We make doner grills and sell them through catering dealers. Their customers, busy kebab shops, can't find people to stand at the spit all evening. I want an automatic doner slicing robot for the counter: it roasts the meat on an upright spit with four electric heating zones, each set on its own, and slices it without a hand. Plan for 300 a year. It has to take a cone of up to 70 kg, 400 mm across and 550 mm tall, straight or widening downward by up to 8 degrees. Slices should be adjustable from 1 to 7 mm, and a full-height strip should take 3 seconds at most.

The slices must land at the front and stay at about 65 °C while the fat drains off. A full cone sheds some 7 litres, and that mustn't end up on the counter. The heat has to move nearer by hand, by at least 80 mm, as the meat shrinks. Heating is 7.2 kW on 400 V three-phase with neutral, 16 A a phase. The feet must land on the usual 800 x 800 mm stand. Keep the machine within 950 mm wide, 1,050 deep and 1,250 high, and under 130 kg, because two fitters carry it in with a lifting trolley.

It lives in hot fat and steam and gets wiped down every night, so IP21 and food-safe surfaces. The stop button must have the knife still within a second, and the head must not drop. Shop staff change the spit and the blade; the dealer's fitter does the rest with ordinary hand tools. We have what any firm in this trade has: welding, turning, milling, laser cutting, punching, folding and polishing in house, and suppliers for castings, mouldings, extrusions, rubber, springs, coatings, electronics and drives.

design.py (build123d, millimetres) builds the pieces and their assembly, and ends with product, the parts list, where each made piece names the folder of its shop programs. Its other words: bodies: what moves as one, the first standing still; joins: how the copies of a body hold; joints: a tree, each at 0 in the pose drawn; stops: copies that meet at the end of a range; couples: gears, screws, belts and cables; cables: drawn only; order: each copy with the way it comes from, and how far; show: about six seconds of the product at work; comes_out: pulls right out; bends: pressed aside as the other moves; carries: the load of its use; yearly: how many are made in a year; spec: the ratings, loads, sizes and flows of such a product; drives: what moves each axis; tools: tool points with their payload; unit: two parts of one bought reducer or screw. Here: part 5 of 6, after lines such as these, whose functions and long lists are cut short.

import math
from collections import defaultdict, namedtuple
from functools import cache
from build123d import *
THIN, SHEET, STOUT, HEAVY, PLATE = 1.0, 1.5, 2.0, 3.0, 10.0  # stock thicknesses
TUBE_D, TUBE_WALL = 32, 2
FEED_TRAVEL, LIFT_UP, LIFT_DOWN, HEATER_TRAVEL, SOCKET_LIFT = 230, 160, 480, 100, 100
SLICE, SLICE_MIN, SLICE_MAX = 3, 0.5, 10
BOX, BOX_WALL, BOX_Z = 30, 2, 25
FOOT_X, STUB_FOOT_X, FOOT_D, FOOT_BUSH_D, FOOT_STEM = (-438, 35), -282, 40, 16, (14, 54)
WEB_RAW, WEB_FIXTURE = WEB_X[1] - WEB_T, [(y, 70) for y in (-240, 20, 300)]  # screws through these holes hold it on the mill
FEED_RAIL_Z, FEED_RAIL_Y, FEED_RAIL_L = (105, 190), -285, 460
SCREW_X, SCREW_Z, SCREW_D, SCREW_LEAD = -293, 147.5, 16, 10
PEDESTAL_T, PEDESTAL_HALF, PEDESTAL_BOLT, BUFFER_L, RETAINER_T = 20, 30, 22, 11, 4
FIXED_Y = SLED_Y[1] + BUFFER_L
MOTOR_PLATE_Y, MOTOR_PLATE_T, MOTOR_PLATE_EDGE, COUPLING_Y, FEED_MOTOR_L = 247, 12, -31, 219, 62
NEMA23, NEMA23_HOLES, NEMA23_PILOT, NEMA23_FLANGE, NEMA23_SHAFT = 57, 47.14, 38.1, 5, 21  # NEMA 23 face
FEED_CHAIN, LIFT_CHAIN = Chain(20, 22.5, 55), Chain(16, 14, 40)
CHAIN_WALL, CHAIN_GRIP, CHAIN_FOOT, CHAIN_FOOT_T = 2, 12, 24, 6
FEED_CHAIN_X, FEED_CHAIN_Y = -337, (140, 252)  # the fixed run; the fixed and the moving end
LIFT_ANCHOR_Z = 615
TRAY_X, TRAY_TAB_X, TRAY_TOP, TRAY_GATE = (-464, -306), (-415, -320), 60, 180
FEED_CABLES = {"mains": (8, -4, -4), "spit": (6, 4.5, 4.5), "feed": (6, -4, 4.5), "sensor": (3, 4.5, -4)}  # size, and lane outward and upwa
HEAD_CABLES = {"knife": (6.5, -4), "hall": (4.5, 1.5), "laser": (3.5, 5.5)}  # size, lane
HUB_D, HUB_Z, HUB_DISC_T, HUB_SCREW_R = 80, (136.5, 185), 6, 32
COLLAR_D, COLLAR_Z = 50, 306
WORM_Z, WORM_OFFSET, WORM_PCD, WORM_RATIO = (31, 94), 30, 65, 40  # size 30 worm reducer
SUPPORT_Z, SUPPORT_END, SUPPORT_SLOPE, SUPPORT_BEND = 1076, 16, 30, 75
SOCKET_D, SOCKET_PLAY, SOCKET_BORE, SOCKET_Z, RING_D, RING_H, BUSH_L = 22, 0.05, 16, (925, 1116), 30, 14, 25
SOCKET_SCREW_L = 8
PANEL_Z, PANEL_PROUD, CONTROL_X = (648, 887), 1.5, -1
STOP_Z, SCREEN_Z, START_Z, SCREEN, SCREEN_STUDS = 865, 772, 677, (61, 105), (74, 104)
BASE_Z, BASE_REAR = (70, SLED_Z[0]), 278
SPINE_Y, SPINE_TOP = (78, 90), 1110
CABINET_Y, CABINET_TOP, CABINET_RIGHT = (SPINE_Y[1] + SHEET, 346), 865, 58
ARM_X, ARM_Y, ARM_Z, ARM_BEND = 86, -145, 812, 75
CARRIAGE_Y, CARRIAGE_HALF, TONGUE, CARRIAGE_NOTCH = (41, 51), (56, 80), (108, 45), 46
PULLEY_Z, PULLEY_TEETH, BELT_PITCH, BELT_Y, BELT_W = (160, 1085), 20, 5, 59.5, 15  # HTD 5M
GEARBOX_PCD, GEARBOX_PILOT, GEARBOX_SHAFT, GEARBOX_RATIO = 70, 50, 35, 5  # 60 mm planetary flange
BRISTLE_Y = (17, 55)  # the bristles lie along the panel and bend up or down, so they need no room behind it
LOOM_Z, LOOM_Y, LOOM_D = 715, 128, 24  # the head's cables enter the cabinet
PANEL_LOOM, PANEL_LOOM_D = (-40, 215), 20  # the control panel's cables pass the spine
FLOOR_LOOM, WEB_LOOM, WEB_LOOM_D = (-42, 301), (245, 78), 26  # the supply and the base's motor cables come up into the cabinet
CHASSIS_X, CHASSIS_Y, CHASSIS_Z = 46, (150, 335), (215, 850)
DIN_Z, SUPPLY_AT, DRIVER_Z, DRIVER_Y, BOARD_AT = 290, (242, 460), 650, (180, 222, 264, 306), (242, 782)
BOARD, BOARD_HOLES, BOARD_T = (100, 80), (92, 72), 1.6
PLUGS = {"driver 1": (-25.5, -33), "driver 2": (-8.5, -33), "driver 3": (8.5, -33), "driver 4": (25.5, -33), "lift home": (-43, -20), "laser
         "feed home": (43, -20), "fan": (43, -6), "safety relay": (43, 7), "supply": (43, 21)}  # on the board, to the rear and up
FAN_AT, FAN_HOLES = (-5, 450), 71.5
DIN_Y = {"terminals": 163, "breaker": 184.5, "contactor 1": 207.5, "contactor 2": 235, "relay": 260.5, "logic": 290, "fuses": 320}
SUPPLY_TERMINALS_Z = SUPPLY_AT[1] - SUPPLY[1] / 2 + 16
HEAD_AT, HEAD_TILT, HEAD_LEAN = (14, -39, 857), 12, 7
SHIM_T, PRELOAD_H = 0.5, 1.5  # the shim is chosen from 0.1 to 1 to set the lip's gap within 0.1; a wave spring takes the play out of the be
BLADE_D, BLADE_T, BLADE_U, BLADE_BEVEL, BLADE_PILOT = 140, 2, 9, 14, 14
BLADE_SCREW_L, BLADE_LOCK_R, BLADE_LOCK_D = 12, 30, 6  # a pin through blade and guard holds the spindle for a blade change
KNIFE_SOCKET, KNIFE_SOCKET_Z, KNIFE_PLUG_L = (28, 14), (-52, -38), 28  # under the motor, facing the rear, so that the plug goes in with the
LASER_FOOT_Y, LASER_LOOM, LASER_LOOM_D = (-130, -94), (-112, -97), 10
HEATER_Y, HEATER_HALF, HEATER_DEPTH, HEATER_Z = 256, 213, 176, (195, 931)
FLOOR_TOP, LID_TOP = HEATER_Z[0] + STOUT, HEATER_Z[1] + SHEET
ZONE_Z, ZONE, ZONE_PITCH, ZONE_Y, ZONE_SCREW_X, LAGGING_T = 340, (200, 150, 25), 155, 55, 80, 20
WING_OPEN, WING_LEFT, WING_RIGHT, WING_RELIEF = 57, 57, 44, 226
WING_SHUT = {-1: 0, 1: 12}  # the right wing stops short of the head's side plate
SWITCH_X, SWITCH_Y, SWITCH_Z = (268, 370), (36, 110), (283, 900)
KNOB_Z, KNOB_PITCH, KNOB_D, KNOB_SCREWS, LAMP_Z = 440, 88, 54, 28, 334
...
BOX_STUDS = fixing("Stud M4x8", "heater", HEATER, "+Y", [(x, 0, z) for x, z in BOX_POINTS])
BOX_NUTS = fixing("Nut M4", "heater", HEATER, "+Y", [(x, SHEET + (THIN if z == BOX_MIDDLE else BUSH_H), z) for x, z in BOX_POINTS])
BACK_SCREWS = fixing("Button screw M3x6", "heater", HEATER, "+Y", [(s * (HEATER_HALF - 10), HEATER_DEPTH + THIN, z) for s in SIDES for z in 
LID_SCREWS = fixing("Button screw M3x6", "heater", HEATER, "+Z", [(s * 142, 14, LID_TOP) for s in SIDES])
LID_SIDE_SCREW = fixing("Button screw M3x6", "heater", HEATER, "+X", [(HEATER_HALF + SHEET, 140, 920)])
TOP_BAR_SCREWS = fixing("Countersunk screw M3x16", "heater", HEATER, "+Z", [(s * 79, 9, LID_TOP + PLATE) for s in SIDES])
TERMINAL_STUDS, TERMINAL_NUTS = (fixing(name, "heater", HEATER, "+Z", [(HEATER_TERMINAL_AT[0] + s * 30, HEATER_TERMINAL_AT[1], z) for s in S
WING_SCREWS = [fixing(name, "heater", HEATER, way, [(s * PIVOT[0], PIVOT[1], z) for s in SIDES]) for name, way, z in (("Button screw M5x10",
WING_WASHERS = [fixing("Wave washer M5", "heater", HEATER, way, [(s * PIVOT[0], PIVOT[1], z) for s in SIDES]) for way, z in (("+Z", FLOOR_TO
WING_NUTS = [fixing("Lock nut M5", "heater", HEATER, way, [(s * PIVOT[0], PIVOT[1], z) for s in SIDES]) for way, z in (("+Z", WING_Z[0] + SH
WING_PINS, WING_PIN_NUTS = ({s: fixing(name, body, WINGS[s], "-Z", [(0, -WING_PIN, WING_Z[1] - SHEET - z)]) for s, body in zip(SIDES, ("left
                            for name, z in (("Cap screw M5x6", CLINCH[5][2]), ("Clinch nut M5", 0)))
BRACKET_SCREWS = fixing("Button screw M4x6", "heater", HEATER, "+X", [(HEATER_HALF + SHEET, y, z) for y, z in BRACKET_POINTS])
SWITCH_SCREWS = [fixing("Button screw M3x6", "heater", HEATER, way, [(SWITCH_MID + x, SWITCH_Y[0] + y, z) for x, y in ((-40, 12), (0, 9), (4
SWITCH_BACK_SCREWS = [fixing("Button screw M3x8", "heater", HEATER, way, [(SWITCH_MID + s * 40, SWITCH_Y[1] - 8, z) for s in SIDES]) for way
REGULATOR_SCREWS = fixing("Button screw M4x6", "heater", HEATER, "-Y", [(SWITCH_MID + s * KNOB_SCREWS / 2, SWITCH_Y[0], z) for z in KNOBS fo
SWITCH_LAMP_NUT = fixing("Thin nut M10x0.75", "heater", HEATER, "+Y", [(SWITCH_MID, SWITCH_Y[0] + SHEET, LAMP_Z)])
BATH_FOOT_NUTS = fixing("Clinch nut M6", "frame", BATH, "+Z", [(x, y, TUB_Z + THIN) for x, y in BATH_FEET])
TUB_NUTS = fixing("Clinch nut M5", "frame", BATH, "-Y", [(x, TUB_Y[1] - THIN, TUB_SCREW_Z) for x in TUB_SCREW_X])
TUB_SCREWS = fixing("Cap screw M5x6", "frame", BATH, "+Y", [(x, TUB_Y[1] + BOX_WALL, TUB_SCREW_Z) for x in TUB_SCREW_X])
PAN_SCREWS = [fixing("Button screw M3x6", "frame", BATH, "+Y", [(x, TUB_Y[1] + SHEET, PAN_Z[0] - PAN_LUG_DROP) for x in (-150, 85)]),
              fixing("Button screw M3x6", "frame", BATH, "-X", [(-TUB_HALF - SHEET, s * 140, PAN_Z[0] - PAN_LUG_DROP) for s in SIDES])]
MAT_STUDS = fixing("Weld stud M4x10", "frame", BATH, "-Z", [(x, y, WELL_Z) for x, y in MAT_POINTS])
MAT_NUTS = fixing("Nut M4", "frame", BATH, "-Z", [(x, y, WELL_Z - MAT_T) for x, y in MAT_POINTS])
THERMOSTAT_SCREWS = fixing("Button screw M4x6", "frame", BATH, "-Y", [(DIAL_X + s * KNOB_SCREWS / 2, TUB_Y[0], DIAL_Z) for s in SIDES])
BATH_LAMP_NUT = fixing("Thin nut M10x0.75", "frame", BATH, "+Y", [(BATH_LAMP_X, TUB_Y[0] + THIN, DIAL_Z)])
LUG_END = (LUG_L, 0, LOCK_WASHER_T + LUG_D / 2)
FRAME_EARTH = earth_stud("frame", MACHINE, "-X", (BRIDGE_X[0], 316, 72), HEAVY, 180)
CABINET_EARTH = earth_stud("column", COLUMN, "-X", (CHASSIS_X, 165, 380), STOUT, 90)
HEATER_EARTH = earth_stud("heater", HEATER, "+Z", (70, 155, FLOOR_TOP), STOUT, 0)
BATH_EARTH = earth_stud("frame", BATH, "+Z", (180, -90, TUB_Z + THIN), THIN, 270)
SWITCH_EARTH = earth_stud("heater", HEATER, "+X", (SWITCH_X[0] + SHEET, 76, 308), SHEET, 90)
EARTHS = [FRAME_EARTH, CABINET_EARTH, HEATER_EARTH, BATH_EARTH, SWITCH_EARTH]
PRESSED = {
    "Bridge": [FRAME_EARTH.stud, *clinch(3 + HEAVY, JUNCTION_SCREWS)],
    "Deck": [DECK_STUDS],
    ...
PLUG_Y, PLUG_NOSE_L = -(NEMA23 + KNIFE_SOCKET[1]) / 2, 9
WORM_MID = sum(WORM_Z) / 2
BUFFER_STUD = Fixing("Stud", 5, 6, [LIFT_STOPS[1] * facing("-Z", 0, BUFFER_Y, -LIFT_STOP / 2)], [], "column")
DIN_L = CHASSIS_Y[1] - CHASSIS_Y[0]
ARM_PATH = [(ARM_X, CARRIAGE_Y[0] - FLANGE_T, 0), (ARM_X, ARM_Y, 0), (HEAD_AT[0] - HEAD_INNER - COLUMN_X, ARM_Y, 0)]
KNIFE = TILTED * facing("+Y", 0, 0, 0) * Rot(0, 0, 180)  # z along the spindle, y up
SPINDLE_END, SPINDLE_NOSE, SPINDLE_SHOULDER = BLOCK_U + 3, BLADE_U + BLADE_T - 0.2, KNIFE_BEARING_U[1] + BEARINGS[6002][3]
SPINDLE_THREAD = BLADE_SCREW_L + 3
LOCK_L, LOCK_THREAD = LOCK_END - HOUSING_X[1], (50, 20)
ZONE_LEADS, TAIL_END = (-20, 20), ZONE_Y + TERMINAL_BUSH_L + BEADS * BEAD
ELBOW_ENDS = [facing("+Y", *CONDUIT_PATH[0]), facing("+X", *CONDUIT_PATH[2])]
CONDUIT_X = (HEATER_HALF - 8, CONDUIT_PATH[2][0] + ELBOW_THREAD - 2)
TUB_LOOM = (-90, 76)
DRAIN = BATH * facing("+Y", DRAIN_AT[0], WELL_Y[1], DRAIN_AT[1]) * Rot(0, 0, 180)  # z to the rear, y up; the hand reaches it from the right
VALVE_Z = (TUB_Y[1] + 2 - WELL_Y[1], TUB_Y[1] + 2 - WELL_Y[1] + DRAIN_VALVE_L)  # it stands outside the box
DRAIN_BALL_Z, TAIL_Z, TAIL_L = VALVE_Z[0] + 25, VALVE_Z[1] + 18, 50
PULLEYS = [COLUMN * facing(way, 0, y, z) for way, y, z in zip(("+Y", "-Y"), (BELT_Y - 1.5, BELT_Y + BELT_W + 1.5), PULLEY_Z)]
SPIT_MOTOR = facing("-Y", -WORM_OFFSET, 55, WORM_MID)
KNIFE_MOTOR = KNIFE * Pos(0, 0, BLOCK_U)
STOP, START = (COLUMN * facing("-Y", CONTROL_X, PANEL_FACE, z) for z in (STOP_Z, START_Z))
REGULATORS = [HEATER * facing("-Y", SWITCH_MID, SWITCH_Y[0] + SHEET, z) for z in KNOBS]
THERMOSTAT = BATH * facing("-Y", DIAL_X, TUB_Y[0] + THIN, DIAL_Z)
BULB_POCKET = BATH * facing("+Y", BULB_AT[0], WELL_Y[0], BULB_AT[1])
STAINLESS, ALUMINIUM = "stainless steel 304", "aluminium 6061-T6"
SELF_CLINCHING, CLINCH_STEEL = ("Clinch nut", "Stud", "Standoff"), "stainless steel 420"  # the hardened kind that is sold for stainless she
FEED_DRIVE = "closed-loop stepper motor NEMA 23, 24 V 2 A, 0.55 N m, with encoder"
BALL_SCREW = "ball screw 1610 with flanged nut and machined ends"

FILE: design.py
THRUST_PAIR = "angular contact ball bearing 7001, 12 x 28 x 8, sealed, of a preloaded pair"
SPIT_DRIVE = "closed-loop stepper gearmotor NEMA 23, 24 V 3 A, 1.2 N m, with size 30 worm reducer 40:1"
LIFT_DRIVE = "servo gearmotor 24 V 200 W with encoder, holding brake and planetary gearbox 5:1"
KNIFE_DRIVE = "brushless motor 57 mm, 24 V 188 W, 0.6 N m at 3000 rpm, IP65, with Hall sensors and a keyed socket"
IDLER = "idler pulley HTD 5M 20 teeth x 15 on two ball bearings, bore 10"
SCREEN_UNIT = "serial touchscreen 4.3 inch, 24 V 3 W, with wireless link"
STOP_UNIT = "emergency stop switch 22 mm, latching, 2 NC, 24 V 6 A"
START_UNIT = "push button switch 16 mm, 1 NO, 24 V 3 A"
ELEMENT_UNIT = "radiant heating element 230 V 1700 W on a ceramic carrier with M4 inserts, with thermal cut-out and nickel tails in ceramic beads"
REGULATOR_UNIT = "energy regulator switch 230 V 13 A with detent"
THERMOSTAT_UNIT = "capillary thermostat 30 to 90 C, 230 V 16 A, with off switch and detent"
DRAIN_UNIT = "ball valve G1/2, male and female, stainless, bore 15, with PTFE seats and a friction detent"

WING_RANGES = {"left wing": [WING_LEFT - WING_OPEN, WING_LEFT - WING_SHUT[-1]], "right wing": [WING_SHUT[1] - WING_RIGHT, WING_OPEN - WING_RIGHT]}
SWITCHGEAR = [f"{name}-1" for name in ("Cabinet terminals", "Circuit breaker", "Contactor", "Safety relay", "Logic supply", "Drive fuses")] + ["Contactor-2"]


def made(names, material=STAINLESS, finish=None, **more):
    return {name: {"folder": name.lower().replace(" ", "_"), "material": material, "finish": finish or material, **more} for name in names.split(", ")}


def bought(name, what, grams, finish="steel", **more):
    return {name: {"bought": what, "grams": grams, "finish": finish, **more}}


def thread(d, start, end, male=False, pitch=None):
    return {"male": male, "d": d, "pitch": pitch or PITCH[d], "from": list(start), "to": list(end)}


def tapped(d, points, z0, z1, pitch=None):
    return [thread(d, (x, y, z0), (x, y, z1), pitch=pitch) for x, y in points]


def stem(d, z0, z1, pitch=None):
    return [thread(d, (0, 0, z0), (0, 0, z1), True, pitch)]


def block_threads(guide):
    return tapped(guide.screw, square(guide.holes), guide.total, guide.total - guide.depth)


def each(name, count):
    return [f"{name}-{k + 1}" for k in range(count)]


def one(names):
    return [f"{name}-1" for name in names.split(", ")]


def hardware_of(body):
    return [f"{name}-{k + 1}" for name, copies in HARDWARE.items() for k, (_, owner) in enumerate(copies) if owner == body]


def joined(how, to, copies):
    return [[copy, to, how] for copy in copies]


def way_of(way, frame=MACHINE):
    return [round(b - a, 6) for a, b in zip(seen(frame, (0, 0, 0)), seen(frame, WAYS[way]))]


def put(copies, way=None, travel=0, frame=MACHINE, **more):
    step = {"put": [copies] if isinstance(copies, str) else copies, **more}
    return {**step, "from": way_of(way, frame), "travel": travel} if way else step


def fasten(*fixings):
    return [put(f.copies, "-Z" if f.kind in ("Stud", "Standoff") else "+Z", max(f.length, 15) + 5, f.places[0]) for f in fixings]


def earth_set(earth):
    return [f"{name}-{EARTHS.index(earth) + 1}" for name in ("Lock washer", "Earth lug")]


def fit_earth(earth):
    return [put(copy, "+Z", 20, earth.place) for copy in earth_set(earth)] + fasten(earth.nut)


def group(name, *steps):
    return {"group": name, "steps": list(steps)}


def first(sheet):
    """A sheet and what is pressed into it."""
    return [put(f"{sheet}-1"), *fasten(*PRESSED[sheet])]


def fit(sheet, *way, **more):
    """Presses a sheet's nuts and studs in aside, then puts it in its place."""
    name = f"{sheet.lower()} with inserts"
    return [group(name, *first(sheet)), put(f"@{name}", *way, **more)]


def rings(size, number):
    return [f"Inner ring {size}-{number}", f"Outer ring {size}-{number}"]


def hinge(name, on, at, axis, **more):
    return {"name": name, "type": "hinge", "on": on, "moves": name, "at": list(at), "axis": list(axis), **more}


def slide(name, on, at, way, low, high, moves=None, **more):
    return {"name": name, "type": "slide", "on": on, "moves": moves or name, "at": list(at), "axis": list(WAYS[way]), "range": [low, high], **more}


def stops(joint, *ends):
    return [{"joint": joint, "at": at, "between": [a, b]} for at, a, b in ends]


def cable(d, *legs, finish="black rubber"):
    """Each leg is a body, its frame and points along the way."""
    way = [(body, Vector(seen(frame, point))) for body, frame, *points in legs for point in points]
    runs = [(b - a).normalized() for (_, a), (_, b) in zip(way, way[1:])]
    return {"d": d, "finish": finish, "through": [[body, list(at), list((a + b).normalized())] for (body, at), a, b in zip(way, runs[:1] + runs, runs + runs[-1:])]}


def in_cabinet(d, *points):
    return cable(d, ("column", COLUMN, *points))


def in_heater(d, *points):
    """Silicone cores in glass fibre braid, for the supply and the switch box; they keep to the cool floor and side."""
    return cable(d, ("heater", HEATER, *points), finish="white rubber")


def element_lead(*points):
    """A nickel core of 1.5 mm2 in mica and glass fibre, rated 550 C, welded to the element's tail."""
    return cable(3, ("heater", HEATER, *points), finish="white paint")


def earth_wire(body, frame, earth, *points):
    """From a terminal to the lug on an earth stud."""
    return cable(3, (body, frame, *points, seen(earth.place, LUG_END, frame)), finish="green and yellow rubber")


def feed_chain(out=0, up=0, grip=CHAIN_GRIP):
    """A lane of the feed's chain: from the fixed end, round the bend in the tray, to the end under the column."""
    r, z = FEED_CHAIN.radius + out, BOX_Z + FEED_CHAIN.height + up
    x, (fixed, moving) = FEED_CHAIN_X - FEED_CHAIN.radius, FEED_CHAIN_Y
    bend = [(*polar(r, -45 * k, x, fixed - 4), z) for k in range(4)]
    return ("frame", MACHINE, (x + r, fixed + grip, z), *bend), ("column", MACHINE, (x - r, moving - 6, z), (x - r, moving + grip, z))


def lift_chain(lane=0, grip=CHAIN_GRIP):
    """A lane of the lift's chain: from the carriage, down behind the shield, and up in the duct to the anchor."""
    x, r, z = LIFT_CHAIN_X + lane, LIFT_CHAIN.radius, LIFT_ANCHOR_Z - CHAIN_GRIP - LIFT_UP / 2
    bend = [(x, *polar(r, 180 + 30 * k, LIFT_CHAIN_Y + r, z)) for k in range(7)]
    return (("lift", LIFT, *[(x, LIFT_CHAIN_Y, k - TONGUE[1]) for k in (grip, -6)]),
            ("column", COLUMN, (x, LIFT_CHAIN_Y, z + 10), *bend, *[(x, LIFT_CHAIN_Y + 2 * r, k) for k in (z + 10, LIFT_ANCHOR_Z + grip)]))


def up_to_cabinet(name, start, end):
    """From the base through the feed's chain, and up through the grip in the cabinet's floor."""
    d, out, up = FEED_CABLES[name]
    x, y, z, r = FLOOR_LOOM[0] - out, FLOOR_LOOM[1] - up, BOX_Z + FEED_CHAIN.height + up, 28 - up
    rise = [(x - 2 + k, *polar(r, 45 * k - 90, y - r, z + r)) for k in range(3)]
    return cable(d, ("frame", MACHINE, *start, (FEED_CHAIN_X + out, TRAY_GATE - 10, z)), *feed_chain(out, up), ("column", COLUMN, *rise, *[(x, y, k) for k in (BASE_Z[1] - 3, 92, 170)], *end))


def to_plug(y, z):
    """Into the front of a driver."""
    return [(CHASSIS_X - 97, y, z - 60), (CHASSIS_X - 92, y, z - 8), (CHASSIS_X - 78, y, z)]


def on_board(plug):
    """Away from a plug of the controller board."""
    y, z = PLUGS[plug]
    return [(CHASSIS_X - 8 - BOARD_T - k, BOARD_AT[0] + y, BOARD_AT[1] + z) for k in (0, 25)]


def down_from(plug):
    """From the board down the cabinet's front corner."""
    y, z = PLUGS[plug]
    return [*on_board(plug), (-8, BOARD_AT[0] + y - 14, BOARD_AT[1] + z - 4), (-34, 150 + z / 4, 760), *[(-40, 135 + z / 4, k) for k in (690, 420, 290)]]


def on_din(unit, x, z, y=0):
    return x, DIN_Y[unit] + y, DIN_Z + z


def to_panel(d, lane, start, end):
    """From the cabinet through the spine and up the column."""
    x, z = polar(4.5, 90 * lane, *PANEL_LOOM)
    y = 15 - 5 * (lane == 1)
    return in_cabinet(d, *start, (x, 104, z), (x, 90, z), (x, 72, z), (x, 35, z + 18), *[(x, y, k) for k in (z + 80, 420, 560)], *end)


def from_head(name, start, end):
    """From a plug in the head through the arm, the lift's chain and the duct."""
    d, lane = HEAD_CABLES[name]
    x, y, corner, z = ARM_X + lane, ARM_Y + lane, (ARM_BEND - lane) * (1 - math.sqrt(0.5)), LOOM_Z + lane
    tube = [*[(ARM_PATH[2][0] - k, y, 0) for k in (0, 20)], (ARM_X + ARM_BEND + 20, y, 0), (ARM_X + ARM_BEND, y, 0), (x + corner, y + corner, 0), (x, ARM_Y + ARM_BEND, 0), (x, CARRIAGE_Y[0] - 14, 3), (x, CARRIAGE_Y[1] - 2, 2), (x - 6, LIFT_CHAIN_Y, -10)]
    duct = [(LIFT_CHAIN_X + 2 + lane, 143, 660), (LIFT_CHAIN_X + 8 + lane, 134, z - 22), (LIFT_CHAIN_X, LOOM_Y + 1, z - 4), (CABINET_RIGHT, LOOM_Y, z), (30, LOOM_Y, z)]
    return cable(d, ("lift", HEAD, *start), ("lift", LIFT, *tube), *lift_chain(lane), ("column", COLUMN, *duct, *end))


def knife_loop(name):
    """From the plug round the head's lower room to the arm: slack enough to mate the plug before the cutter goes in."""
    lane = HEAD_CABLES[name][1]
    x, end = 1.6 * lane + 2, KNIFE_SOCKET_Z[0] - KNIFE_PLUG_L
    loop = [(4 + x, -150, -78), (14 + x, -156, -104), (20 + x, -144, -128 + lane), (12, -122 + lane, -128 + lane), (-8, -110 + lane, -116), (-22, -106 + lane, -92), (-30, -106 + lane, -72), (-38, -106 + lane, -55)]
    return [seen(KNIFE_MOTOR, (-x, PLUG_Y, z), HEAD) for z in (end, end - 8)] + loop


def in_conduit(lane=None):
    """From the switch box to the heater; without a lane, along the middle."""
    a, b = (0, 0) if lane is None else polar(8, 72 * lane)
    (y, z), r = LOOM_HOLE, ELBOW_BEND
    elbow = [(*polar(r + a, 45 * k, SWITCH_MID - r, y - r), z + b) for k in range(3)]
    return [*[(SWITCH_MID + a, SWITCH_BACK_Y - k, z + b) for k in (9, 0)], *elbow, *[(x, y + a, z + b) for x in (SWITCH_X[0], HEATER_HALF, HEATER_HALF - 14)]]


def to_element(k):
    """The switched live of one zone."""
    way = in_conduit(k)
    (x, _, z), y = way[0], way[-1][1]
    return element_lead((x, SWITCH_Y[0] + 29.5, KNOBS[k]), *[(x, 73 + 3 * k, height) for height in (KNOBS[k] - 12, KNOBS[k] - 26, z + 58, z + 45)], (x, 72, z + 16), *way, (120, y + 6, (z + ZONES[k]) / 2),
                        (ZONE_LEADS[1] + 18, TAIL_END + 22, ZONES[k]), (ZONE_LEADS[1], TAIL_END + 8, ZONES[k]), (ZONE_LEADS[1], TAIL_END, ZONES[k]))


product = {
    "name": "Automatic doner slicing robot with four electric zones",
    "yearly": 300,
    "pieces": {
        **made("Cross tube, Foot stub, Feed plate, Gusset, Post seat, Bridge, Deck, Low housing, Feed cover, Bearing retainer, Screw spacer, Spit housing, Spit shaft, Hub, Hub disc, Spit, Spit collar"),
        **made("Reducer cradle, Top support, Post foot, Socket, Socket ring, Idler axle, Belt clamp, Column shell, Control panel, Shield, Column cap, Cabinet, Cable duct, Cabinet lid"),
        **made("Cabinet door, Arm, Arm flange, Left cheek, Right cheek, Head hood, Head belly, Laser bracket, Bearing spacer, Blade guard, Side plate, Shoe, Carrier cover, Lock bracket"),
        **made("Heater case, Heater floor, Heater lid, Heater back, Glass rail, Glass sill, Top bar, Left wing, Right wing, Switch box, Switch back, Top bracket, Bottom bracket"),
        **made("Bath box, Hot plate, Water pan, Perforated plate, Motor hatch, Coupling guard, Carrier bar"),
        **made("Deck back, Slice slide, Slide end, Chain tray, Post brace, Brace cap, Lip strip, Cabinet floor, Inlet baffle, Pan front, Pan back, Plate rib"),
        **made("Plough, Slide bush, Well front, Well back, Pan lug, Overflow pipe"),
        **made("Foot bush", threads=tapped(10, [(0, 0)], 0, BOX)),
        **made("Support cap", threads=[thread(5, (SOCKET_D / 2, 0, 0), (TUBE_D / 2, 0, 0))]),
        **made("Slot panel", finish="#2a2a2c paint"),  # a dark PTFE coat
        **made("Element box", finish="blackened steel"),
        **made("Mounting plate", "galvanised steel DX51D"),
        **made("Bearing block, Motor plate, Nut housing, Feed carriage, Column base, Spine, Spine brace, Lift stop, Lift carriage, Belt comb, Spindle block", ALUMINIUM),
        **made("Socket bush", "phosphor bronze"),
        **made("Deck gasket, Head gasket", "silicone", "light grey plastic"),
        **made("Blade", "stainless steel 420"),
        **made("Controller board", "FR4", "green plastic"),
        **made("Spindle", threads=tapped(8, [(0, 0)], SPINDLE_NOSE, SPINDLE_NOSE - SPINDLE_THREAD)),
        **made("Blade screw", threads=stem(8, -3.2, -BLADE_SCREW_L)),
        **made("Heater carrier", threads=[thread(8, (CARRIER_X[0], LOCK_Y, LOCK_Z), (CARRIER_X[1], LOCK_Y, LOCK_Z))]),
        **made("Lock rod", threads=stem(8, 0, LOCK_THREAD[0]) + stem(8, LOCK_L - LOCK_THREAD[1], LOCK_L)),
        **{name: {"bought": f"{STANDARDS[size_of(name)[0]]} M{name.rsplit(' M', 1)[1]}", **({"finish": CLINCH_STEEL, "material": CLINCH_STEEL} if size_of(name)[0] in SELF_CLINCHING else {"finish": STAINLESS})}
           for name in HARDWARE if size_of(name)[0] in STANDARDS},
        "Lock nut M5": {"bought": "ISO4032 M5", "finish": STAINLESS},  # with an all-metal prevailing-torque thread, ISO 7719
        **bought("Lock nut M12x1", "shaft lock nut M12 x 1 with a locking screw", 11, threads=tapped(12, [(0, 0)], 0, NUTS["Lock nut"][12][1])),
        **{f"{ring_name} ring {size}": {"bought": f"BEARING {size}"} for ring_name in ("Inner", "Outer") for size in (6001, 6002, 6004)},
        **bought("Inner ring 7001", THRUST_PAIR, 8),
        **bought("Outer ring 7001", THRUST_PAIR, 13),
        "E-clip": {"bought": "DIN6799 8"},
        **bought("Stop dowel", "slotted spring pin ISO 8752 6 x 20, stainless", 2.7),
        **bought("Lock washer", "serrated lock washer DIN 6798 A 5.3", 0.3, STAINLESS),
        **bought("Earth lug", "crimp ring terminal lug M5 for 2.5 mm2", 1, "copper"),
        **bought("Levelling foot", "levelling foot 40 with stainless M10 stem", 70, "black plastic", threads=stem(10, *FOOT_STEM)),
        **bought("Junction box", "junction box IP65 with three fuses 400 V 16 A, neutral and earth terminals and four cable glands", 330, "grey plastic"),
        **bought("Feed rail", f"linear guide rail HGR20 x {FEED_RAIL_L}", 1020),
        **bought("Heater rail", f"linear guide rail HGR20 x {HEATER_RAIL_L}", 660),
        **bought("Lift rail", f"linear guide rail HGR15 x {LIFT_RAIL_L}", 1190),
        **bought("Feed block", "linear guide block HGH20CA", 300, threads=block_threads(GUIDE_20)),
        **bought("Heater block", "linear guide block HGH20CA", 300, threads=block_threads(GUIDE_20)),
        **bought("Lift block", "linear guide block HGH15CA", 180, threads=block_threads(GUIDE_15)),
        **bought("Ball screw", BALL_SCREW, 820, threads=stem(12, FIXED_Y + PEDESTAL_T + 1, COUPLING_Y, 1)),
        **bought("Ball nut", BALL_SCREW, 190),
        **bought("Feed buffer", f"rubber buffer ring 28 x 17 x {BUFFER_L}", 5, "black rubber", material="rubber NBR"),
        **bought("Coupling", "jaw coupling 25 x 30, bores 10 and 8", 32, "aluminium", threads=[thread(4, (-12.5, 0, z), (-r, 0, z)) for z, r in ((6, 5), (24, 4))]),
        **bought("Feed motor", FEED_DRIVE, 540, "black paint"),
        **bought("Feed rotor", FEED_DRIVE, 25),

        **bought("Feed home sensor", "inductive proximity sensor 8 x 25, 2.5 mm on all metals, 24 V PNP", 15, "yellow plastic"),
        **bought("Feed brush", "clip-on strip brush for 1.5 sheet, bristles 17 long", 45, "black plastic", material="PA6", flexible=True),
        **bought("Feed chain end", f"end bracket with strain relief, for energy chain {FEED_CHAIN.d} R{FEED_CHAIN.radius}", 12, "black plastic", material="PA6-GF30"),
        **bought("Lift chain end", f"end bracket with strain relief, for energy chain {LIFT_CHAIN.d} R{LIFT_CHAIN.radius}", 7, "black plastic", material="PA6-GF30"),
        **bought("Lift chain anchor", f"end bracket with strain relief and M4 inserts, for energy chain {LIFT_CHAIN.d} R{LIFT_CHAIN.radius}", 9, "black plastic", material="PA6-GF30",
                 threads=[thread(4, (x, 0, z), (x, y, z)) for x, y, z in chain_holes(LIFT_CHAIN)]),
        **bought("Socket screw", f"knurled thumb screw M5 x {SOCKET_SCREW_L}, stainless", 7, STAINLESS, threads=stem(5, 0, SOCKET_SCREW_L)),
        **bought("Spit seal", "rotary shaft seal 25 x 42 x 7, food-grade FKM", 9, "brown rubber", material="rubber FKM"),
        **bought("Spindle seal", "rotary shaft seal 22 x 32 x 7, food-grade FKM", 6, "brown rubber", material="rubber FKM"),
        **bought("Spit circlip", "circlip DIN 471 20 x 1.2", 1.3, flexible=True),
        **bought("Screw circlip", "circlip DIN 471 12 x 1", 0.5, flexible=True),
        **bought("Spindle circlip", "circlip DIN 471 15 x 1", 0.7, flexible=True),
        **bought("Worm key", "parallel key DIN 6885 A 5 x 5 x 45", 9),
        **bought("Hub key", "parallel key DIN 6885 A 6 x 6 x 18", 5),
        **bought("Worm reducer", SPIT_DRIVE, 950, "aluminium", threads=tapped(6, WORM_POINTS, WORM_Z[0], WORM_Z[0] + 11)),
        **bought("Worm wheel", SPIT_DRIVE, 250, "bronze"),
        **bought("Spit motor", SPIT_DRIVE, 930, "black paint"),
        **bought("Worm", SPIT_DRIVE, 95),
        **bought("Lift buffer", "rubber buffer 20 x 20 with M5 stud", 12, "black rubber", material="rubber NR", threads=stem(5, 0, -BUFFER_STUD.length)),
        **bought("Lift home sensor", "inductive proximity sensor 8 x 25, 2.5 mm on all metals, 24 V PNP", 15, "yellow plastic"),
        **bought("Lift gearbox", LIFT_DRIVE, 775, "aluminium", threads=tapped(5, square(GEARBOX_PCD / math.sqrt(2)), 0, -10)),
        **bought("Gearbox shaft", LIFT_DRIVE, 125),
        **bought("Lift servo", LIFT_DRIVE, 1235, "black paint"),
        **bought("Servo rotor", LIFT_DRIVE, 165),
        **bought("Drive pulley", "timing pulley HTD 5M 20 teeth x 15, bore 14 with keyway", 40, "aluminium", threads=[thread(4, (-13, 0, BELT_W + 8), (-7, 0, BELT_W + 8))]),
        **bought("Idler pulley", IDLER, 25, "aluminium"),
        **bought("Idler bearing", IDLER, 20),
        **bought("Belt", "timing belt HTD 1950-5M-15", 115, "black rubber", material="rubber CR"),
        **bought("Slot brush", f"flanged strip brush, dense food-grade bristles 0.15 x {BRISTLE_Y[1] - BRISTLE_Y[0]}", 90, "black plastic", material="PA6", flexible=True),
        **bought("Touchscreen", SCREEN_UNIT, 150, "black plastic"),
        **bought("Screen glass", SCREEN_UNIT, 15, "#1f5fa8 plastic"),
        **bought("Stop button collar", STOP_UNIT, 15, "yellow plastic", threads=stem(22, -1.5, -14, 1.5)),
        **bought("Stop mushroom", STOP_UNIT, 15, "#e0202a plastic"),
        **bought("Stop contact block", STOP_UNIT, 35, "black plastic", threads=tapped(22, [(0, 0)], 0, -14, 1.5)),
        **bought("Start button", START_UNIT, 15, STAINLESS, threads=stem(16, -1.5, -14, 1)),
        **bought("Start contact block", START_UNIT, 12, "black plastic", threads=tapped(16, [(0, 0)], 0, -14, 1)),
        **bought("DIN rail", f"DIN rail 35 x 7.5 x {DIN_L}", 60, "zinc steel"),
        **bought("Cabinet terminals", "DIN rail terminal block, four ways with earth terminal, 400 V 24 A", 45, "grey plastic"),
        **bought("Circuit breaker", "circuit breaker 1P+N C10, 230 V 10 A", 120, "white plastic"),
        **bought("Contactor", "safety contactor 230 V 12 A with mirror contact, coil 24 V", 150, "grey plastic"),
        **bought("Safety relay", "safety relay 24 V, two channels, monitored reset, instant and 0.5 s delayed contacts, PL e", 180, "yellow plastic"),
        **bought("Drive fuses", "DIN rail fuse terminals, four ways, 32 V, with slow fuses 4, 6, 16 and 16 A", 80, "grey plastic"),
        **bought("Logic supply", "DIN rail power supply 230 V to 24 V 1.5 A 36 W", 120, "grey plastic"),
        **bought("Drive supply", "enclosed power supply 230 V to 24 V 27 A 650 W, 94 A peak for 5 s", 1500, "aluminium", threads=tapped(4, square((50, 150)), 0, 8)),
        **bought("Stepper driver", "closed-loop stepper driver 24 V 6 A peak, with alarm output", 280, "black paint"),
        **bought("Servo driver", "servo driver 24 V 10 A, 30 A peak, with brake and alarm outputs", 300, "black paint"),
        **bought("Knife driver", "brushless motor driver 24 V 12 A, 30 A peak, with brake input, alarm output, and a built-in 27 V brake chopper with its resistor of 1.2 ohm 25 W", 280, "black paint"),
        **bought("Fan", "fan 80 x 25, 24 V 2 W, with M4 inserts", 80, "black plastic", threads=tapped(4, square(FAN_HOLES), 0, 25)),
        **bought("Fan filter", "fan filter grille 80", 20, "black plastic"),
        **{f"Grommet {d}": {"bought": f"cable grommet for a {d} hole", "grams": d / 6, "finish": "black rubber", "material": "silicone"} for d in (20, 26)},
        **bought("Floor cable grip", "split strain-relief grommet 24 for four cables and a 3 wall", 4, "black rubber", material="rubber EPDM"),
        **bought("Blanking plug", f"blanking plug for an {ACCESS_D} hole", 0.6, "black rubber", material="silicone"),
        **bought("Grommet 24", "split sealing grommet 24 for three cables and a 1.5 wall", 4, "black rubber", material="silicone"),
        **bought("Arm grommet", "cable grommet for a 24 hole in a 10 wall", 5, "black rubber", material="silicone"),
        **bought("Laser grommet", "slit sealing grommet for a 10 hole and a 3.5 cable", 0.5, "black rubber", material="silicone"),
        **bought("Conduit", f"rigid steel conduit nipple M32 x 1.5 x {CONDUIT_X[1] - CONDUIT_X[0]:.0f}, black enamel", 100, "black paint",
                 threads=stem(CONDUIT_D, CONDUIT_X[0], CONDUIT_X[0] + 20, 1.5) + stem(CONDUIT_D, CONDUIT_X[1] - 20, CONDUIT_X[1], 1.5)),
        **bought("Conduit elbow", f"cast 90 degree conduit elbow M32 x 1.5, male and female, {ELBOW_LEG} from centre to face", 280, "black paint",
                 threads=[thread(CONDUIT_D, seen(place, (0, 0, 0)), seen(place, (0, 0, z)), z < 0, 1.5) for place, z in zip(ELBOW_ENDS, (-8, ELBOW_THREAD))]),
        **bought("Conduit nut", "round conduit lock nut M32 x 1.5 with a milled edge, black steel", 11, "black paint", threads=tapped(CONDUIT_D, [(0, 0)], 0, -4, 1.5)),
        **bought("Heater gland", "cable gland M20 x 1.5 for 8 to 12, nickel-plated brass", 32, "chrome", threads=stem(GLAND_D, 0, -8, 1.5)),
        **bought("Bath gland", "cable gland M20 x 1.5 for 5 to 9, nickel-plated brass", 34, "chrome", threads=stem(GLAND_D, 0, -8, 1.5)),
        **bought("Gland nut", "gland lock nut M20 x 1.5, nickel-plated brass", 6, "chrome", threads=tapped(GLAND_D, [(0, 0)], 0, -4, 1.5)),
        **bought("Lagging sleeve", f"spacer sleeve 8 x {LAGGING_T} for M4, with a flange of 24", 9, STAINLESS),
        **bought("Laser sensor", "laser distance sensor 50 to 400 mm, 24 V 1 W, analogue output, IP69K with glass window and angled M8 plug", 70, STAINLESS),
        **bought("Knife motor", KNIFE_DRIVE, 1210, "black paint", threads=tapped(4, square(NEMA23_HOLES), 0, -10)),
        **bought("Knife rotor", KNIFE_DRIVE, 40),
        **bought("Knife plug", "keyed latching plug, 3 x 30 A and 5 signal contacts, IP67", 15, "black plastic", material="PA6-GF30"),
        **bought("Bearing shim", f"shim ring 26 x 31.8 x {SHIM_T}, from a set of 0.1 to 1", 1),
        **bought("Preload spring", f"wave spring washer 15.3 x 20, free height 3, 50 N at {PRELOAD_H}", 0.6),
        **bought("Lock knob", "star knob 30 with M8 insert", 14, "black plastic", threads=tapped(8, [(0, 0)], -12, 0)),
        **bought("Lagging", f"vacuum-formed ceramic fibre insulation tray, wall {LAGGING_T}", 1660, "white paint", material="ceramic"),
        **bought("Element carrier", ELEMENT_UNIT, 800, "#30282a paint", material="ceramic", threads=tapped(4, [(s * ZONE_SCREW_X, 0) for s in SIDES], 0, 12)),
        **bought("Element coil", ELEMENT_UNIT, 60, "#c0281e paint"),
        **bought("Heater terminals", "ceramic terminal block with finger-safe cover, five ways with earth, 400 V 24 A", 70, "white paint", material="ceramic"),
        **bought("Glass gasket", "glass fibre stove gasket, U section", 35, "black rubber", material="glass fibre felt"),
        **bought("Glass", "tinted glass-ceramic pane 248 x 715 x 4", 1810, "#141414 glass", material="glass"),
        **bought("Regulator", REGULATOR_UNIT, 55, "black plastic", threads=tapped(4, [(s * KNOB_SCREWS / 2, 0) for s in SIDES], 0, -7)),
        **bought("Regulator spindle", REGULATOR_UNIT, 8),
        **bought("Thermostat", THERMOSTAT_UNIT, 70, "black plastic", threads=tapped(4, [(s * KNOB_SCREWS / 2, 0) for s in SIDES], 0, -7)),
        **bought("Thermostat spindle", THERMOSTAT_UNIT, 8),
        **bought("Knob", "range knob 54 with spring clip, for a 6 x 4.6 spindle", 28, "black plastic", material="PA6-GF30"),
        **bought("Dial", "thermostat knob 54 with spring clip, for a 6 x 4.6 spindle", 28, "black plastic", material="PA6-GF30"),
        **bought("Pilot lamp", "pilot lamp 10 mm, 230 V 0.5 W", 6, "#b8860b plastic", threads=stem(10, 0, -12, 0.75)),
        **bought("Bath heater", "mica heating plate 230 V 400 W with thermal fuse", 450),
        **bought("Bath foot", f"appliance foot 24 x {TUB_Z} with M6 stud", 18, "black plastic", threads=stem(6, TUB_Z, TUB_Z + 8)),
        **bought("Weld stud M4x10", "weld stud ISO 13918 PT M4 x 10, stainless", 1, STAINLESS, material=STAINLESS, threads=stem(4, 0, MAT_STUDS.length)),
        **bought("Bulb pocket", f"weld-in sensor pocket {BULB_TUBE_D} x {BULB_TUBE_L}, stainless, with a retaining spring", 17, STAINLESS, material=STAINLESS),
        **bought("Thermostat bulb", f"sensing bulb {BULB_D} x {BULB_L}, supplied on the thermostat's capillary", 8, "copper"),
        **bought("Drain socket", "weld socket G1/2, stainless", 50, STAINLESS, material=STAINLESS, threads=tapped(G12, [(0, 0)], 0, DRAIN_SOCKET_L, G12_PITCH)),
        **bought("Drain valve", DRAIN_UNIT, 150, STAINLESS, material=STAINLESS,
                 threads=stem(G12, VALVE_Z[0] - DRAIN_THREAD_L - 2, VALVE_Z[0], G12_PITCH) + tapped(G12, [(0, 0)], VALVE_Z[1], VALVE_Z[1] - DRAIN_THREAD_L, G12_PITCH)),
        **bought("Drain lever", DRAIN_UNIT, 60, STAINLESS, material=STAINLESS),
        **bought("Drain tail", "elbow hose tail G1/2 x 19, stainless", 70, STAINLESS, material=STAINLESS, threads=stem(G12, VALVE_Z[1] - DRAIN_THREAD_L + 2, VALVE_Z[1] + 3, G12_PITCH)),
    },
    "bodies": {
        "frame": one("Feed plate") + hardware_of("frame"),
        "feed screw": one("Ball screw, Coupling, Feed rotor, Screw spacer, Screw circlip, Inner ring 6001") + each("Inner ring 7001", 2) + hardware_of("feed screw"),
        "column": one("Ball nut, Nut housing, Feed carriage, Column base, Spine, Lift home sensor, Lift gearbox, Lift servo, Idler bearing, Idler axle, E-clip, Belt, Column shell, Control panel, Slot panel")
        + one("Slot brush, Lip strip, Shield, Column cap, Touchscreen, Screen glass, Stop button collar, Stop contact block, Start button, Start contact block, Cabinet, Cable duct, Cabinet lid, Cabinet door, Mounting plate")
        + one("DIN rail, Cabinet terminals, Circuit breaker, Safety relay, Logic supply, Drive fuses, Drive supply, Servo driver, Knife driver, Controller board, Fan, Fan filter, Grommet 20, Grommet 24")
        + one("Cabinet floor, Floor cable grip, Lift chain anchor") + ["Feed chain end-2"] + each("Blanking plug", 3) + each("Feed block", 4) + each("Lift rail", 2) + each("Lift stop", 2) + each("Lift buffer", 2)
        + each("Contactor", 2) + each("Stepper driver", 2) + each("Spine brace", 2) + earth_set(CABINET_EARTH) + hardware_of("column"),
        "stop": one("Stop mushroom"),
        "lift pulley": one("Gearbox shaft, Drive pulley") + hardware_of("lift pulley"),
        "lift rotor": one("Servo rotor"),
        "idler": one("Idler pulley"),
        "lift": one("Lift carriage, Belt comb, Belt clamp, Arm, Arm flange, Left cheek, Right cheek, Head hood, Head belly, Laser bracket, Laser sensor, Spindle block, Knife motor, Bearing spacer")
        + one("Spindle seal, Blade guard, Side plate, Head gasket, Knife plug, Bearing shim, Laser grommet, Arm grommet, Lift chain end")
        + each("Lift block", 4) + each("Outer ring 6002", 2) + each("Plough", 2) + hardware_of("lift"),
        "knife": one("Knife rotor, Spindle, Spindle circlip, Preload spring, Blade, Blade screw") + each("Inner ring 6002", 2) + hardware_of("knife"),
        "shoe": one("Shoe"),
        "spit": one("Spit shaft, Spit circlip, Worm key, Hub key, Hub, Hub disc, Spit, Spit collar, Worm wheel") + each("Inner ring 6004", 2) + hardware_of("spit"),
        "worm": one("Worm"),
        "socket": one("Socket, Socket bush, Socket ring") + hardware_of("socket"),
        "socket screw": one("Socket screw"),
        "heater": one("Heater rail, Heater carrier, Carrier cover, Stop dowel, Lock bracket, Heater case, Heater floor, Heater lid, Heater back, Element box, Lagging, Heater terminals, Heater gland, Gland nut")
        + one("Glass sill, Glass, Top bar, Switch box, Switch back, Top bracket, Bottom bracket, Pilot lamp, Inlet baffle, Conduit, Conduit elbow")
        + each("Element carrier", 4) + each("Element coil", 4) + each("Conduit nut", 3) + each("Slide bush", 8)
        + each("Glass rail", 2) + each("Glass gasket", 2) + each("Regulator", 4) + each("Carrier bar", 2) + each("Lagging sleeve", 8) + earth_set(HEATER_EARTH) + earth_set(SWITCH_EARTH) + hardware_of("heater"),
        "lock": one("Lock rod, Lock knob") + hardware_of("lock"),
        "left wing": one("Left wing") + hardware_of("left wing"),
        "right wing": one("Right wing") + hardware_of("right wing"),
        **{f"knob {k}": [f"Regulator spindle-{k}", f"Knob-{k}"] for k in range(1, 5)},
        "dial": one("Thermostat spindle, Dial"),
        "tray": one("Perforated plate, Plate rib"),
        "drain": one("Drain lever"),
    },
    "joins": [
        *joined("weld", "Feed plate-1", each("Cross tube", 2) + each("Gusset", 2) + one("Foot stub, Post seat")),
        *[[f"Cross tube-{k}", other, "weld"] for k in (1, 2) for other in (f"Gusset-{k}", "Bridge-1")],
        *[[bush, tube, "weld"] for bush, tube in zip(each("Foot bush", 5), each("Cross tube", 2) * 2 + one("Foot stub"))],
        *joined("weld", "Deck-1", one("Deck back, Slice slide") + each("Slide end", 2)),
        *joined("weld", "Slice slide-1", each("Slide end", 2)),
        *joined("weld", "Top support-1", one("Support cap, Post foot, Post brace")),
        *joined("weld", "Post brace-1", one("Post foot, Brace cap")),
        *joined("weld", "Spit-1", one("Spit collar")),
        *joined("weld", "Cabinet-1", one("Cable duct, Cabinet lid, Cabinet floor")),
        *joined("weld", "Arm-1", one("Arm flange, Left cheek")),
        *joined("weld", "Head hood-1", one("Left cheek, Right cheek")),
        *joined("weld", "Head belly-1", one("Left cheek, Right cheek, Head hood")),  # the head's seams are tight and ground smooth
        *joined("weld", "Heater carrier-1", one("Carrier cover")),
        *joined("weld", "Heater case-1", one("Heater floor, Glass sill") + each("Glass rail", 2) + each("Carrier bar", 2)),
        *joined("weld", "Heater floor-1", one("Lock bracket, Inlet baffle")),
        *joined("weld", "Water pan-1", one("Pan front, Pan back, Hot plate, Well front, Well back, Overflow pipe") + each("Pan lug", 4)),
        *joined("weld", "Hot plate-1", one("Well front, Well back") + MAT_STUDS.copies),
        *joined("weld", "Well front-1", one("Bulb pocket")),
        *joined("weld", "Well back-1", one("Drain socket")),
        *joined("weld", "Perforated plate-1", one("Plate rib")),
        *[[f"Feed buffer-{k}", f"Bearing block-{k}", "glue"] for k in (1, 2)],
        *joined("clamp", "Feed cover-1", one("Feed brush")),
        *[[copy, f"{sheet}-1", "press"] for sheet, sets in PRESSED.items() for inserts in sets for copy in inserts.copies],  # self-clinching: the sheet flows into an undercut
        *joined("press", "Heater carrier-1", one("Stop dowel")),  # a spring pin, drawn as squeezed
        *joined("press", "Socket-1", one("Socket bush")),
        *joined("press", "Lift carriage-1", one("Arm grommet")),
        *joined("press", "Left cheek-1", one("Laser grommet")),
        *joined("press", "Cabinet-1", one("Grommet 24") + each("Blanking plug", 3)),
        *joined("press", "Cabinet floor-1", one("Floor cable grip")),  # grommets, grips and plugs are drawn as squeezed in their holes
        *joined("press", "Spit shaft-1", each("Inner ring 6004", 2) + one("Worm key, Hub key")),
        *joined("press", "Spindle-1", ["Inner ring 6002-2"]),
        *joined("press", "Knife motor-1", one("Knife plug")),  # it grips by its seal and a latch
        *joined("press", "Spit housing-1", one("Spit seal, Outer ring 6004")),
        *joined("press", "Spindle block-1", one("Spindle seal")),  # both seals are sold oversize and drawn as fitted
        *[[f"Knob-{k}", f"Regulator spindle-{k}", "press"] for k in range(1, 5)],
        *joined("press", "Thermostat spindle-1", one("Dial")),  # knobs and dial grip their flats by a spring clip
        *joined("snap", "DIN rail-1", SWITCHGEAR),
        *joined("press", "Bulb pocket-1", one("Thermostat bulb")),  # the pocket's spring grips it
        *joined("rests", "Hub-1", one("Spit")),  # it stands on the hub's web, and the square hole of the hub disc turns it
    ],
    "joints": [
        slide("feed", "frame", (SCREW_X, 0, SCREW_Z), "+Y", -FEED_TRAVEL, 0, "column"),
        hinge("feed screw", "frame", (SCREW_X, 0, SCREW_Z), WAYS["+Y"]),
        slide("lift", "column", seen(LIFT, (0, SPINE_Y[0], 0)), "+Z", -LIFT_DOWN, LIFT_UP, after={"feed": -20}),  # the head backs off to pass the spit's collar
        hinge("lift pulley", "column", seen(PULLEYS[0], (0, 0, 0)), WAYS["+Y"]),
        hinge("lift rotor", "column", seen(PULLEYS[0], (0, 0, 0)), WAYS["+Y"]),
        hinge("idler", "column", seen(PULLEYS[1], (0, 0, 0)), WAYS["+Y"]),
        hinge("knife", "lift", HEAD_AT, way_of("+Z", KNIFE)),
        hinge("spit", "frame", (0, 0, HUB_Z[0]), WAYS["+Z"]),
        hinge("worm", "frame", seen(SPIT_MOTOR, (0, 0, 0)), WAYS["+Y"]),
        slide("shoe", "lift", seen(SHOE_SCREWS.places[0], (0, 0, 0)), "+Y", SLICE - SLICE_MAX, SLICE - SLICE_MIN, holds_by=[SHOE_SCREWS.copies[0], "Shoe-1"]),
        slide("stop", "column", seen(STOP, (0, 0, 0)), "+Y", 0, 5, holds_by=one("Stop mushroom, Stop button collar")),
        slide("socket", "frame", (0, 0, SUPPORT_Z), "+Z", 0, SOCKET_LIFT, comes_out=True, after={"socket screw": 360}, holds_by=one("Socket screw, Socket")),
        {"name": "socket screw", "type": "screw", "on": "frame", "moves": "socket screw", "at": [0, TUBE_D / 2, SUPPORT_Z], "axis": [0, 1, 0], "pitch": PITCH[5], "range": [0, 7 * 360], "comes_out": True},
        slide("heater", "frame", (CARRIER_X[0], HEATER_BLOCK_Y[0], HEATER_RAIL_Z), "+Y", -HEATER_TRAVEL, 0, after={"lock": 360, "left wing": WING_LEFT}, holds_by=one("Lock rod, Low housing")),
        {"name": "lock", "type": "screw", "on": "heater", "moves": "lock", "at": [CARRIER_X[0], LOCK_Y, LOCK_Z], "axis": [1, 0, 0], "pitch": PITCH[8], "range": [0, 31 * 360], "comes_out": True},
        *[hinge(name, "heater", seen(WINGS[s], (0, 0, 0)), WAYS["+Z"], range=ends, holds_by=[WING_WASHERS[1].copies[s > 0], f"{name.capitalize()}-1"])
          for s, (name, ends) in zip(SIDES, WING_RANGES.items())],
        *[hinge(f"knob {k + 1}", "heater", seen(place, (0, 0, 0)), WAYS["+Y"], holds_by=[f"Regulator-{k + 1}", f"Regulator spindle-{k + 1}"]) for k, place in enumerate(REGULATORS)],
        hinge("dial", "frame", seen(THERMOSTAT, (0, 0, 0)), WAYS["+Y"], range=[0, 270], holds_by=one("Thermostat, Thermostat spindle")),
        slide("tray", "frame", (0, BATH_Y, GRID_Z), "+Z", 0, PAN_Z[1] - PAN_Z[0], loose=True),  # the perforated tray lifts out; the liquid leaves by the drain
        hinge("drain", "frame", seen(DRAIN, (0, 0, DRAIN_BALL_Z)), WAYS["+Z"], range=[0, 90], holds_by=one("Drain valve, Drain lever")),
    ],
    "stops": [
        *stops("feed", (0, "Feed carriage-1", "Feed buffer-1"), (-FEED_TRAVEL, "Ball nut-1", "Feed buffer-2")),
        *stops("lift", (-LIFT_DOWN, "Lift carriage-1", "Lift buffer-1"), (LIFT_UP, "Lift carriage-1", "Lift buffer-2")),
        *stops("shoe", (SLICE - SLICE_MAX, "Shoe-1", SHOE_SCREWS.copies[0]), (SLICE - SLICE_MIN, "Shoe-1", SHOE_SCREWS.copies[1])),
        *stops("stop", (5, "Stop mushroom-1", "Stop button collar-1")),
        *stops("socket", (0, "Socket ring-1", "Support cap-1")),
        *stops("heater", (0, "Stop dowel-1", "Heater block-1"), (-HEATER_TRAVEL, HEATER_STOP_SCREW.copies[0], "Heater block-2")),
        *stops("left wing", *[(at, WING_PINS[-1].copies[0], "Heater lid-1") for at in WING_RANGES["left wing"]]),
        *stops("right wing", *[(at, WING_PINS[1].copies[0], "Heater lid-1") for at in WING_RANGES["right wing"]]),
    ],
    "couples": [
        {"follows": "feed screw", "drive": "feed", "ratio": -360 / SCREW_LEAD, "between": one("Ball screw, Ball nut"), "unit": True},
        {"follows": "lift pulley", "drive": "lift", "ratio": 360 / (PULLEY_TEETH * BELT_PITCH), "between": one("Drive pulley, Belt comb"), "belt": "Belt-1"},
        {"follows": "idler", "drive": "lift pulley", "between": one("Idler pulley, Drive pulley"), "belt": "Belt-1"},
        {"follows": "lift rotor", "drive": "lift pulley", "ratio": GEARBOX_RATIO, "between": one("Servo rotor, Gearbox shaft"), "unit": True},
        {"follows": "worm", "drive": "spit", "ratio": WORM_RATIO, "between": one("Worm, Worm wheel"), "unit": True},
    ],
    "drives": [
        {"joint": "feed", "by": one("Feed motor, Feed rotor"), "rated": 250, "peak": 310, "speed": 80},
        {"joint": "lift", "by": one("Lift servo, Servo rotor"), "rated": 190, "peak": 570, "speed": 300, "brake": True},
        {"joint": "knife", "by": one("Knife motor, Knife rotor"), "rated": 0.6, "peak": 1.8, "speed": 18000},
        {"joint": "spit", "by": one("Spit motor, Worm"), "rated": 18, "peak": 28, "speed": 60},
    ],
    "tools": [{"on": "Blade-1", "at": list(seen(KNIFE, (0, -BLADE_D / 2, BLADE_U + BLADE_T))), "payload_kg": 2}, {"on": "Spit collar-1", "at": [0, 0, COLLAR_Z + PLATE], "payload_kg": 70}],
    "bends": [*[["Slot brush-1", copy] for copy in one("Lift carriage") + each("Plough", 2) + PLOUGH_SCREWS.copies], ["Feed brush-1", "Column base-1"]],
    "carries": [{"on": one("Spit collar"), "newtons": 700}],
    # 400 V, three phases with neutral, fused at 16 A in the junction box. L1 feeds two zones (14.8 A), L2 a zone and the bath (9.2 A), L3 a zone and the cabinet (10.8 A).
    # 230 V 7.4 A a zone: silicone heater cable, heater terminals, conduit, regulator, and by nickel leads through the conduit to the element and back to the neutral; the pilot lamp is on the first regulator.
    # 230 V 1.8 A: junction box, bath cable, thermostat, bath heater and its lamp. Frame, heater, switch box, bath and cabinet each have an earth stud.
    # 230 V 3.4 A: junction box, feed chain, cabinet terminals, circuit breaker, then the logic supply and, through both contactors in series, the drive supply.
    # 24 V 1.5 A from the logic supply: controller board (5 V 0.2 A from a 0.5 A step-down module on it), touchscreen, fan, both home sensors, laser sensor, safety relay, contactor coils.
    # 24 V 27 A, 94 A peak, from the drive supply, with a fuse for each driver: stepper driver 1 (feed motor and encoder, 2 A), stepper driver 2 (spit motor and encoder, 3 A),
    # servo driver (lift servo, encoder and brake, 10 A, 30 A peak), knife driver (knife motor on 3 x 1.5 mm2 and Hall sensors, 10 A, 30 A peak). All four take 25 A, 65 A at their peaks.
    # Each driver has its own step, direction and enable from the board, and sends its alarm back. The feed homes first, away from the meat; then the lift homes at the top.
    # Both contacts of the stop button go to the safety relay. It brakes the knife at once (0.1 s), tells the board, and after 0.5 s drops both contactors, which closes the lift's brake.
    # It reads their mirror contacts back, and only the start button resets it.
    # The drive supply takes no current back: the knife driver's chopper holds the 24 V bus at 27 V while the knife brakes or the lift sinks.
    "cables": [
        cable(12, ("frame", MACHINE, (-83, 275, 95), (-83, 335, 92), (-83, 395, 50), (-83, 460, 10), (-83, 540, 6))),
        cable(10, ("frame", MACHINE, (-107, 275, 95), (-112, 325, 95), (-170, 372, 92), (-240, 400, 100)),
              ("heater", HEATER, (-255, 225, 165), (-210, 255, 225), *[(GLAND_AT[0], HEATER_DEPTH + k, GLAND_AT[1]) for k in (48, 36, 24, -6, -16)], (-125, 126, 230), (50, 120, 215), (96, 120, 211))),
        in_heater(8, (SWITCH_MID, 65.5, KNOBS[0] - 14), (SWITCH_MID, 76, KNOBS[0] - 18), (SWITCH_MID, 74, 400), (SWITCH_MID, 65, 366), (SWITCH_MID, 70, 345), *in_conduit(), (178, 134, 310), (172, 124, 225), (144, 120, 209)),
        *[in_heater(4, (SWITCH_MID - 16, 65.5, a + 12), (SWITCH_MID - 16, 80, (a + b) / 2), (SWITCH_MID - 16, 65.5, b - 12)) for a, b in zip(KNOBS, KNOBS[1:])],
        *[in_heater(3, (SWITCH_MID + s * 22, 52, KNOBS[0] - 10), (SWITCH_MID + s * 38, 60, 390), (SWITCH_MID + s * 22, 72, LAMP_Z), (SWITCH_MID + s * 2, SWITCH_Y[0] + 24, LAMP_Z)) for s in SIDES],
        *[to_element(k) for k in range(4)],
        *[element_lead(*[(ZONE_LEADS[0], TAIL_END + y, z) for y in (0, 8)], *[(x, 140 + 5 * k, height) for x, height in ((ZONE_LEADS[0], z - 14), (ZONE_LEADS[0], z - 30), (-10, 290), (20, 270))], (104 + 8 * k, 120, 240), (104 + 8 * k, 120, FLOOR_TOP + 20))
          for k, z in enumerate(ZONES)],
        cable(7, ("frame", MACHINE, (-83, 155, 95), (-86, 60, 88)),
              ("frame", BATH, *[(TUB_LOOM[0], TUB_Y[1] + k, TUB_LOOM[1]) for k in (55, 25, -9)], (-100, 143, 70), (-135, 140, 52), (-165, 118, 43), (-176, 60, 43), (-172, -80, 43), (-140, -128, 43),
               (-60, -140, 45), (70, -158, 46), (130, -138, 50), (DIAL_X - 4, -134, 60), (DIAL_X, -148.5, 65))),
        cable(5, ("frame", BATH, (DIAL_X + 10, -148.5, 84), (DIAL_X + 6, -134, 84), (135, -132, 66), (105, -132, 46), (50, -112, 43), (10, -98, 44), (8, -85, 44)), finish="white rubber"),
        cable(3, ("frame", BATH, (DIAL_X - 12, -148.5, 84), (DIAL_X - 24, -136, 86), (BATH_LAMP_X + 10, -138, DIAL_Z + 4), (BATH_LAMP_X + 2, TUB_Y[0] + 24, DIAL_Z)), finish="white rubber"),
        cable(3, ("frame", BATH, (-8, -85, 44), (-8, -108, 45), (0, -132, 50), (30, -140, 72), (BATH_LAMP_X - 14, -140, DIAL_Z + 2), (BATH_LAMP_X - 2, TUB_Y[0] + 24, DIAL_Z)), finish="white rubber"),
        cable(1.5, ("frame", BATH, (DIAL_X - 4, -148.5, 78), (DIAL_X - 12, -140, 94), (90, -146, 94), (BULB_AT[0], -156, 72)),
              ("frame", BULB_POCKET, *[(0, 0, z) for z in (-16, -6, BULB_TUBE_L - 1 - BULB_L)]), finish="copper"),  # the thermostat's capillary, no lead
        earth_wire("heater", HEATER, SWITCH_EARTH, (144, 114, 205), (178, 114, 224), (188, 134, 305), *in_conduit(4)[::-1], (312, 73, 332), (290, 72, 346), (277, 76, 340)),
        earth_wire("frame", MACHINE, FRAME_EARTH, (-84, 260, 72), (-80, 280, 72)),
        earth_wire("column", COLUMN, CABINET_EARTH, on_din("terminals", 25, 25, -4), (33, 163, 340)),
        earth_wire("heater", HEATER, HEATER_EARTH, (124, 130, FLOOR_TOP + 10), (112, 150, 203)),
        earth_wire("frame", BATH, BATH_EARTH, (DIAL_X + 14, -148.5, 58), (DIAL_X + 14, -136, 50), (DIAL_X + 14, -122, 40)),
        cable(FEED_CHAIN.d + 2 * CHAIN_WALL, *feed_chain(grip=0), finish="black plastic"),
        cable(LIFT_CHAIN.d + 2 * CHAIN_WALL, *lift_chain(grip=0), finish="black plastic"),
        up_to_cabinet("mains", [(-107, 155, 95), (-118, 118, 92), (-165, 112, 85), (-192, 180, 82), (-216, 232, 80), (-246, 241, 76), (-272, 241, 76), (-306, 232, 62), (-334, 202, 46)],
                      [(-25, 280, 204), (-15, 200, 206), on_din("terminals", 12, -58, 4), on_din("terminals", 20, -25)]),
        up_to_cabinet("spit", [(-WORM_OFFSET, 147, WORM_MID), (-38, 185, 52), (-75, 215, 38), (-170, 246, 52), (-235, 250, 78), (-272, 250, 80), (-304, 238, 74), (-327, 204, 58)],
                      [(-46, 292, 400), *to_plug(DRIVER_Y[1], DRIVER_Z - 30)]),
        up_to_cabinet("feed", [(SCREW_X, 305, SCREW_Z - NEMA23 / 2), (SCREW_X - 4, 298, 92), (-330, 250, 62)], [(-38, 290, 380), *to_plug(DRIVER_Y[0], DRIVER_Z - 30)]),
        up_to_cabinet("sensor", [(WEB_RAW - 3, *at) for at in ((FEED_HOME_AT[0] - 8, FEED_HOME_AT[1]), (-302, 74), (-302, 64), (-280, 62), (-250, 62), (-50, 62), (140, 62), (170, 62))] + [(-282, 200, 56), (-318, 196, 46)],
                      [*[(-47, 305, z) for z in (400, 540, 660)], (-42, 296, 715), (-16, 287, 755), *on_board("feed home")[::-1]]),
        in_cabinet(8, (0, 288, PULLEY_Z[0]), (-2, 316, 172), (-22, 322, 220), (-28, 312, 330), (-30, 290, 420), *to_plug(DRIVER_Y[2], DRIVER_Z - 30)),
        to_panel(5, 0, [*down_from("screen"), (-36, 126, 226)], [(-12, -15, 730), (CONTROL_X, -42, 750)]),
        to_panel(3, 1, [*down_from("lift home"), (-40, 120, 230)], [(-38, 10, 900), (-26, 8, 1025), (-14, 12, LIFT_HOME_AT[1] - 2), (-14, LIFT_HOME_AT[0] - 8, LIFT_HOME_AT[1])]),
        to_panel(4, 2, [on_din("relay", -14, -45), (-24, 250, 226), (-44, 200, 216)], [(-40, 10, 820), (-12, 2, STOP_Z), (CONTROL_X, -21, STOP_Z)]),
        to_panel(4, 3, [on_din("relay", -6, -45), (-16, 250, 220), (-38, 200, 210)], [(-30, 2, 640), (-10, -10, START_Z), (CONTROL_X, -31, START_Z)]),
        from_head("knife", knife_loop("knife"), [(-26, 152, 722), (-46, 240, 718), (-50, DRIVER_Y[3] - 20, 690), (-44, DRIVER_Y[3] - 3, DRIVER_Z + 22), (-32, DRIVER_Y[3], DRIVER_Z + 20)]),
        from_head("hall", knife_loop("hall"), [(-22, 156, 730), (-42, 242, 726), (-46, DRIVER_Y[3] - 14, 704), (-32, DRIVER_Y[3], DRIVER_Z + 32)]),

        from_head("laser", [seen(LASER, (*LASER_PLUG, 0), HEAD), (-80, -84, -94), (-75, -99, -96), *[(x, *LASER_LOOM) for x in (-63, -57, -47, -43)], (-33, -108, -86), (-34, -100, -62), (-40, -100, -48)],
                  [(0, 160, 750), *on_board("laser")[::-1]]),
        in_cabinet(4, on_din("terminals", 25, 25, 6), on_din("terminals", 25, 50, 6), on_din("breaker", 25, 56, -6), on_din("breaker", 25, 41)),
        *[in_cabinet(4, on_din("breaker", x, -41), on_din("breaker", x, -60, 6), on_din(unit, x, -60, -6), on_din(unit, x, z)) for x, unit, z in ((28, "contactor 1", -29), (20, "logic", -45))],
        in_cabinet(5, on_din("contactor 1", 22, 29), on_din("contactor 1", 22, 46, 5), on_din("contactor 2", 22, 46, -5), on_din("contactor 2", 22, 29)),
        in_cabinet(5, on_din("contactor 2", 10, -29), on_din("contactor 2", -4, -48), on_din("contactor 2", -28, -30), on_din("contactor 2", -28, 35), on_din("contactor 2", 0, SUPPLY_TERMINALS_Z - DIN_Z)),
        in_cabinet(7, (10, 278, SUPPLY_TERMINALS_Z), (10, 282, 348), (10, 296, 344), (10, 310, 343), on_din("fuses", 10, 41, -6)),
        *[in_cabinet(5, on_din("fuses", 36 - 6 * k, 41, 4), *[(36 - 6 * k, 308, z) for z in (390, 555)], (32 - 8 * k, 300, 576), (24 - 10 * k, y + 4, 584), (24 - 10 * k, y, DRIVER_Z - 50)) for k, y in enumerate(DRIVER_Y)],
        *[in_cabinet(4, *on_board(f"driver {k + 1}"), (-10, y, 722), (-10, y, DRIVER_Z + 50)) for k, y in enumerate(DRIVER_Y)],
        in_cabinet(4, on_din("logic", 6, 45, 10), (-5, 303, 365), (-24, 305, 520), (-40, 318, 590), (-42, 322, 760), *on_board("supply")[::-1]),
        in_cabinet(3, on_din("logic", -4, 25, -10), on_din("logic", -14, 45, -12), on_din("relay", -14, 56, 10), on_din("relay", -14, 45, 4)),
        *[in_cabinet(4, on_din("relay", x, 45, -6), on_din("relay", x, 54, -12), on_din(unit, x, 50, 6), on_din(unit, x, 29)) for x, unit in ((4, "contactor 1"), (10, "contactor 2"))],
        in_cabinet(3, on_din("relay", -34, 25), (-36, 268, 400), (-40, 280, 560), (-42, 292, 745), *on_board("safety relay")[::-1]),
        in_cabinet(3, on_din("relay", -42, 25), (-44, 272, 400), (-46, 296, 560), (-42, DRIVER_Y[3], DRIVER_Z - 40), (-32, DRIVER_Y[3], DRIVER_Z - 30)),
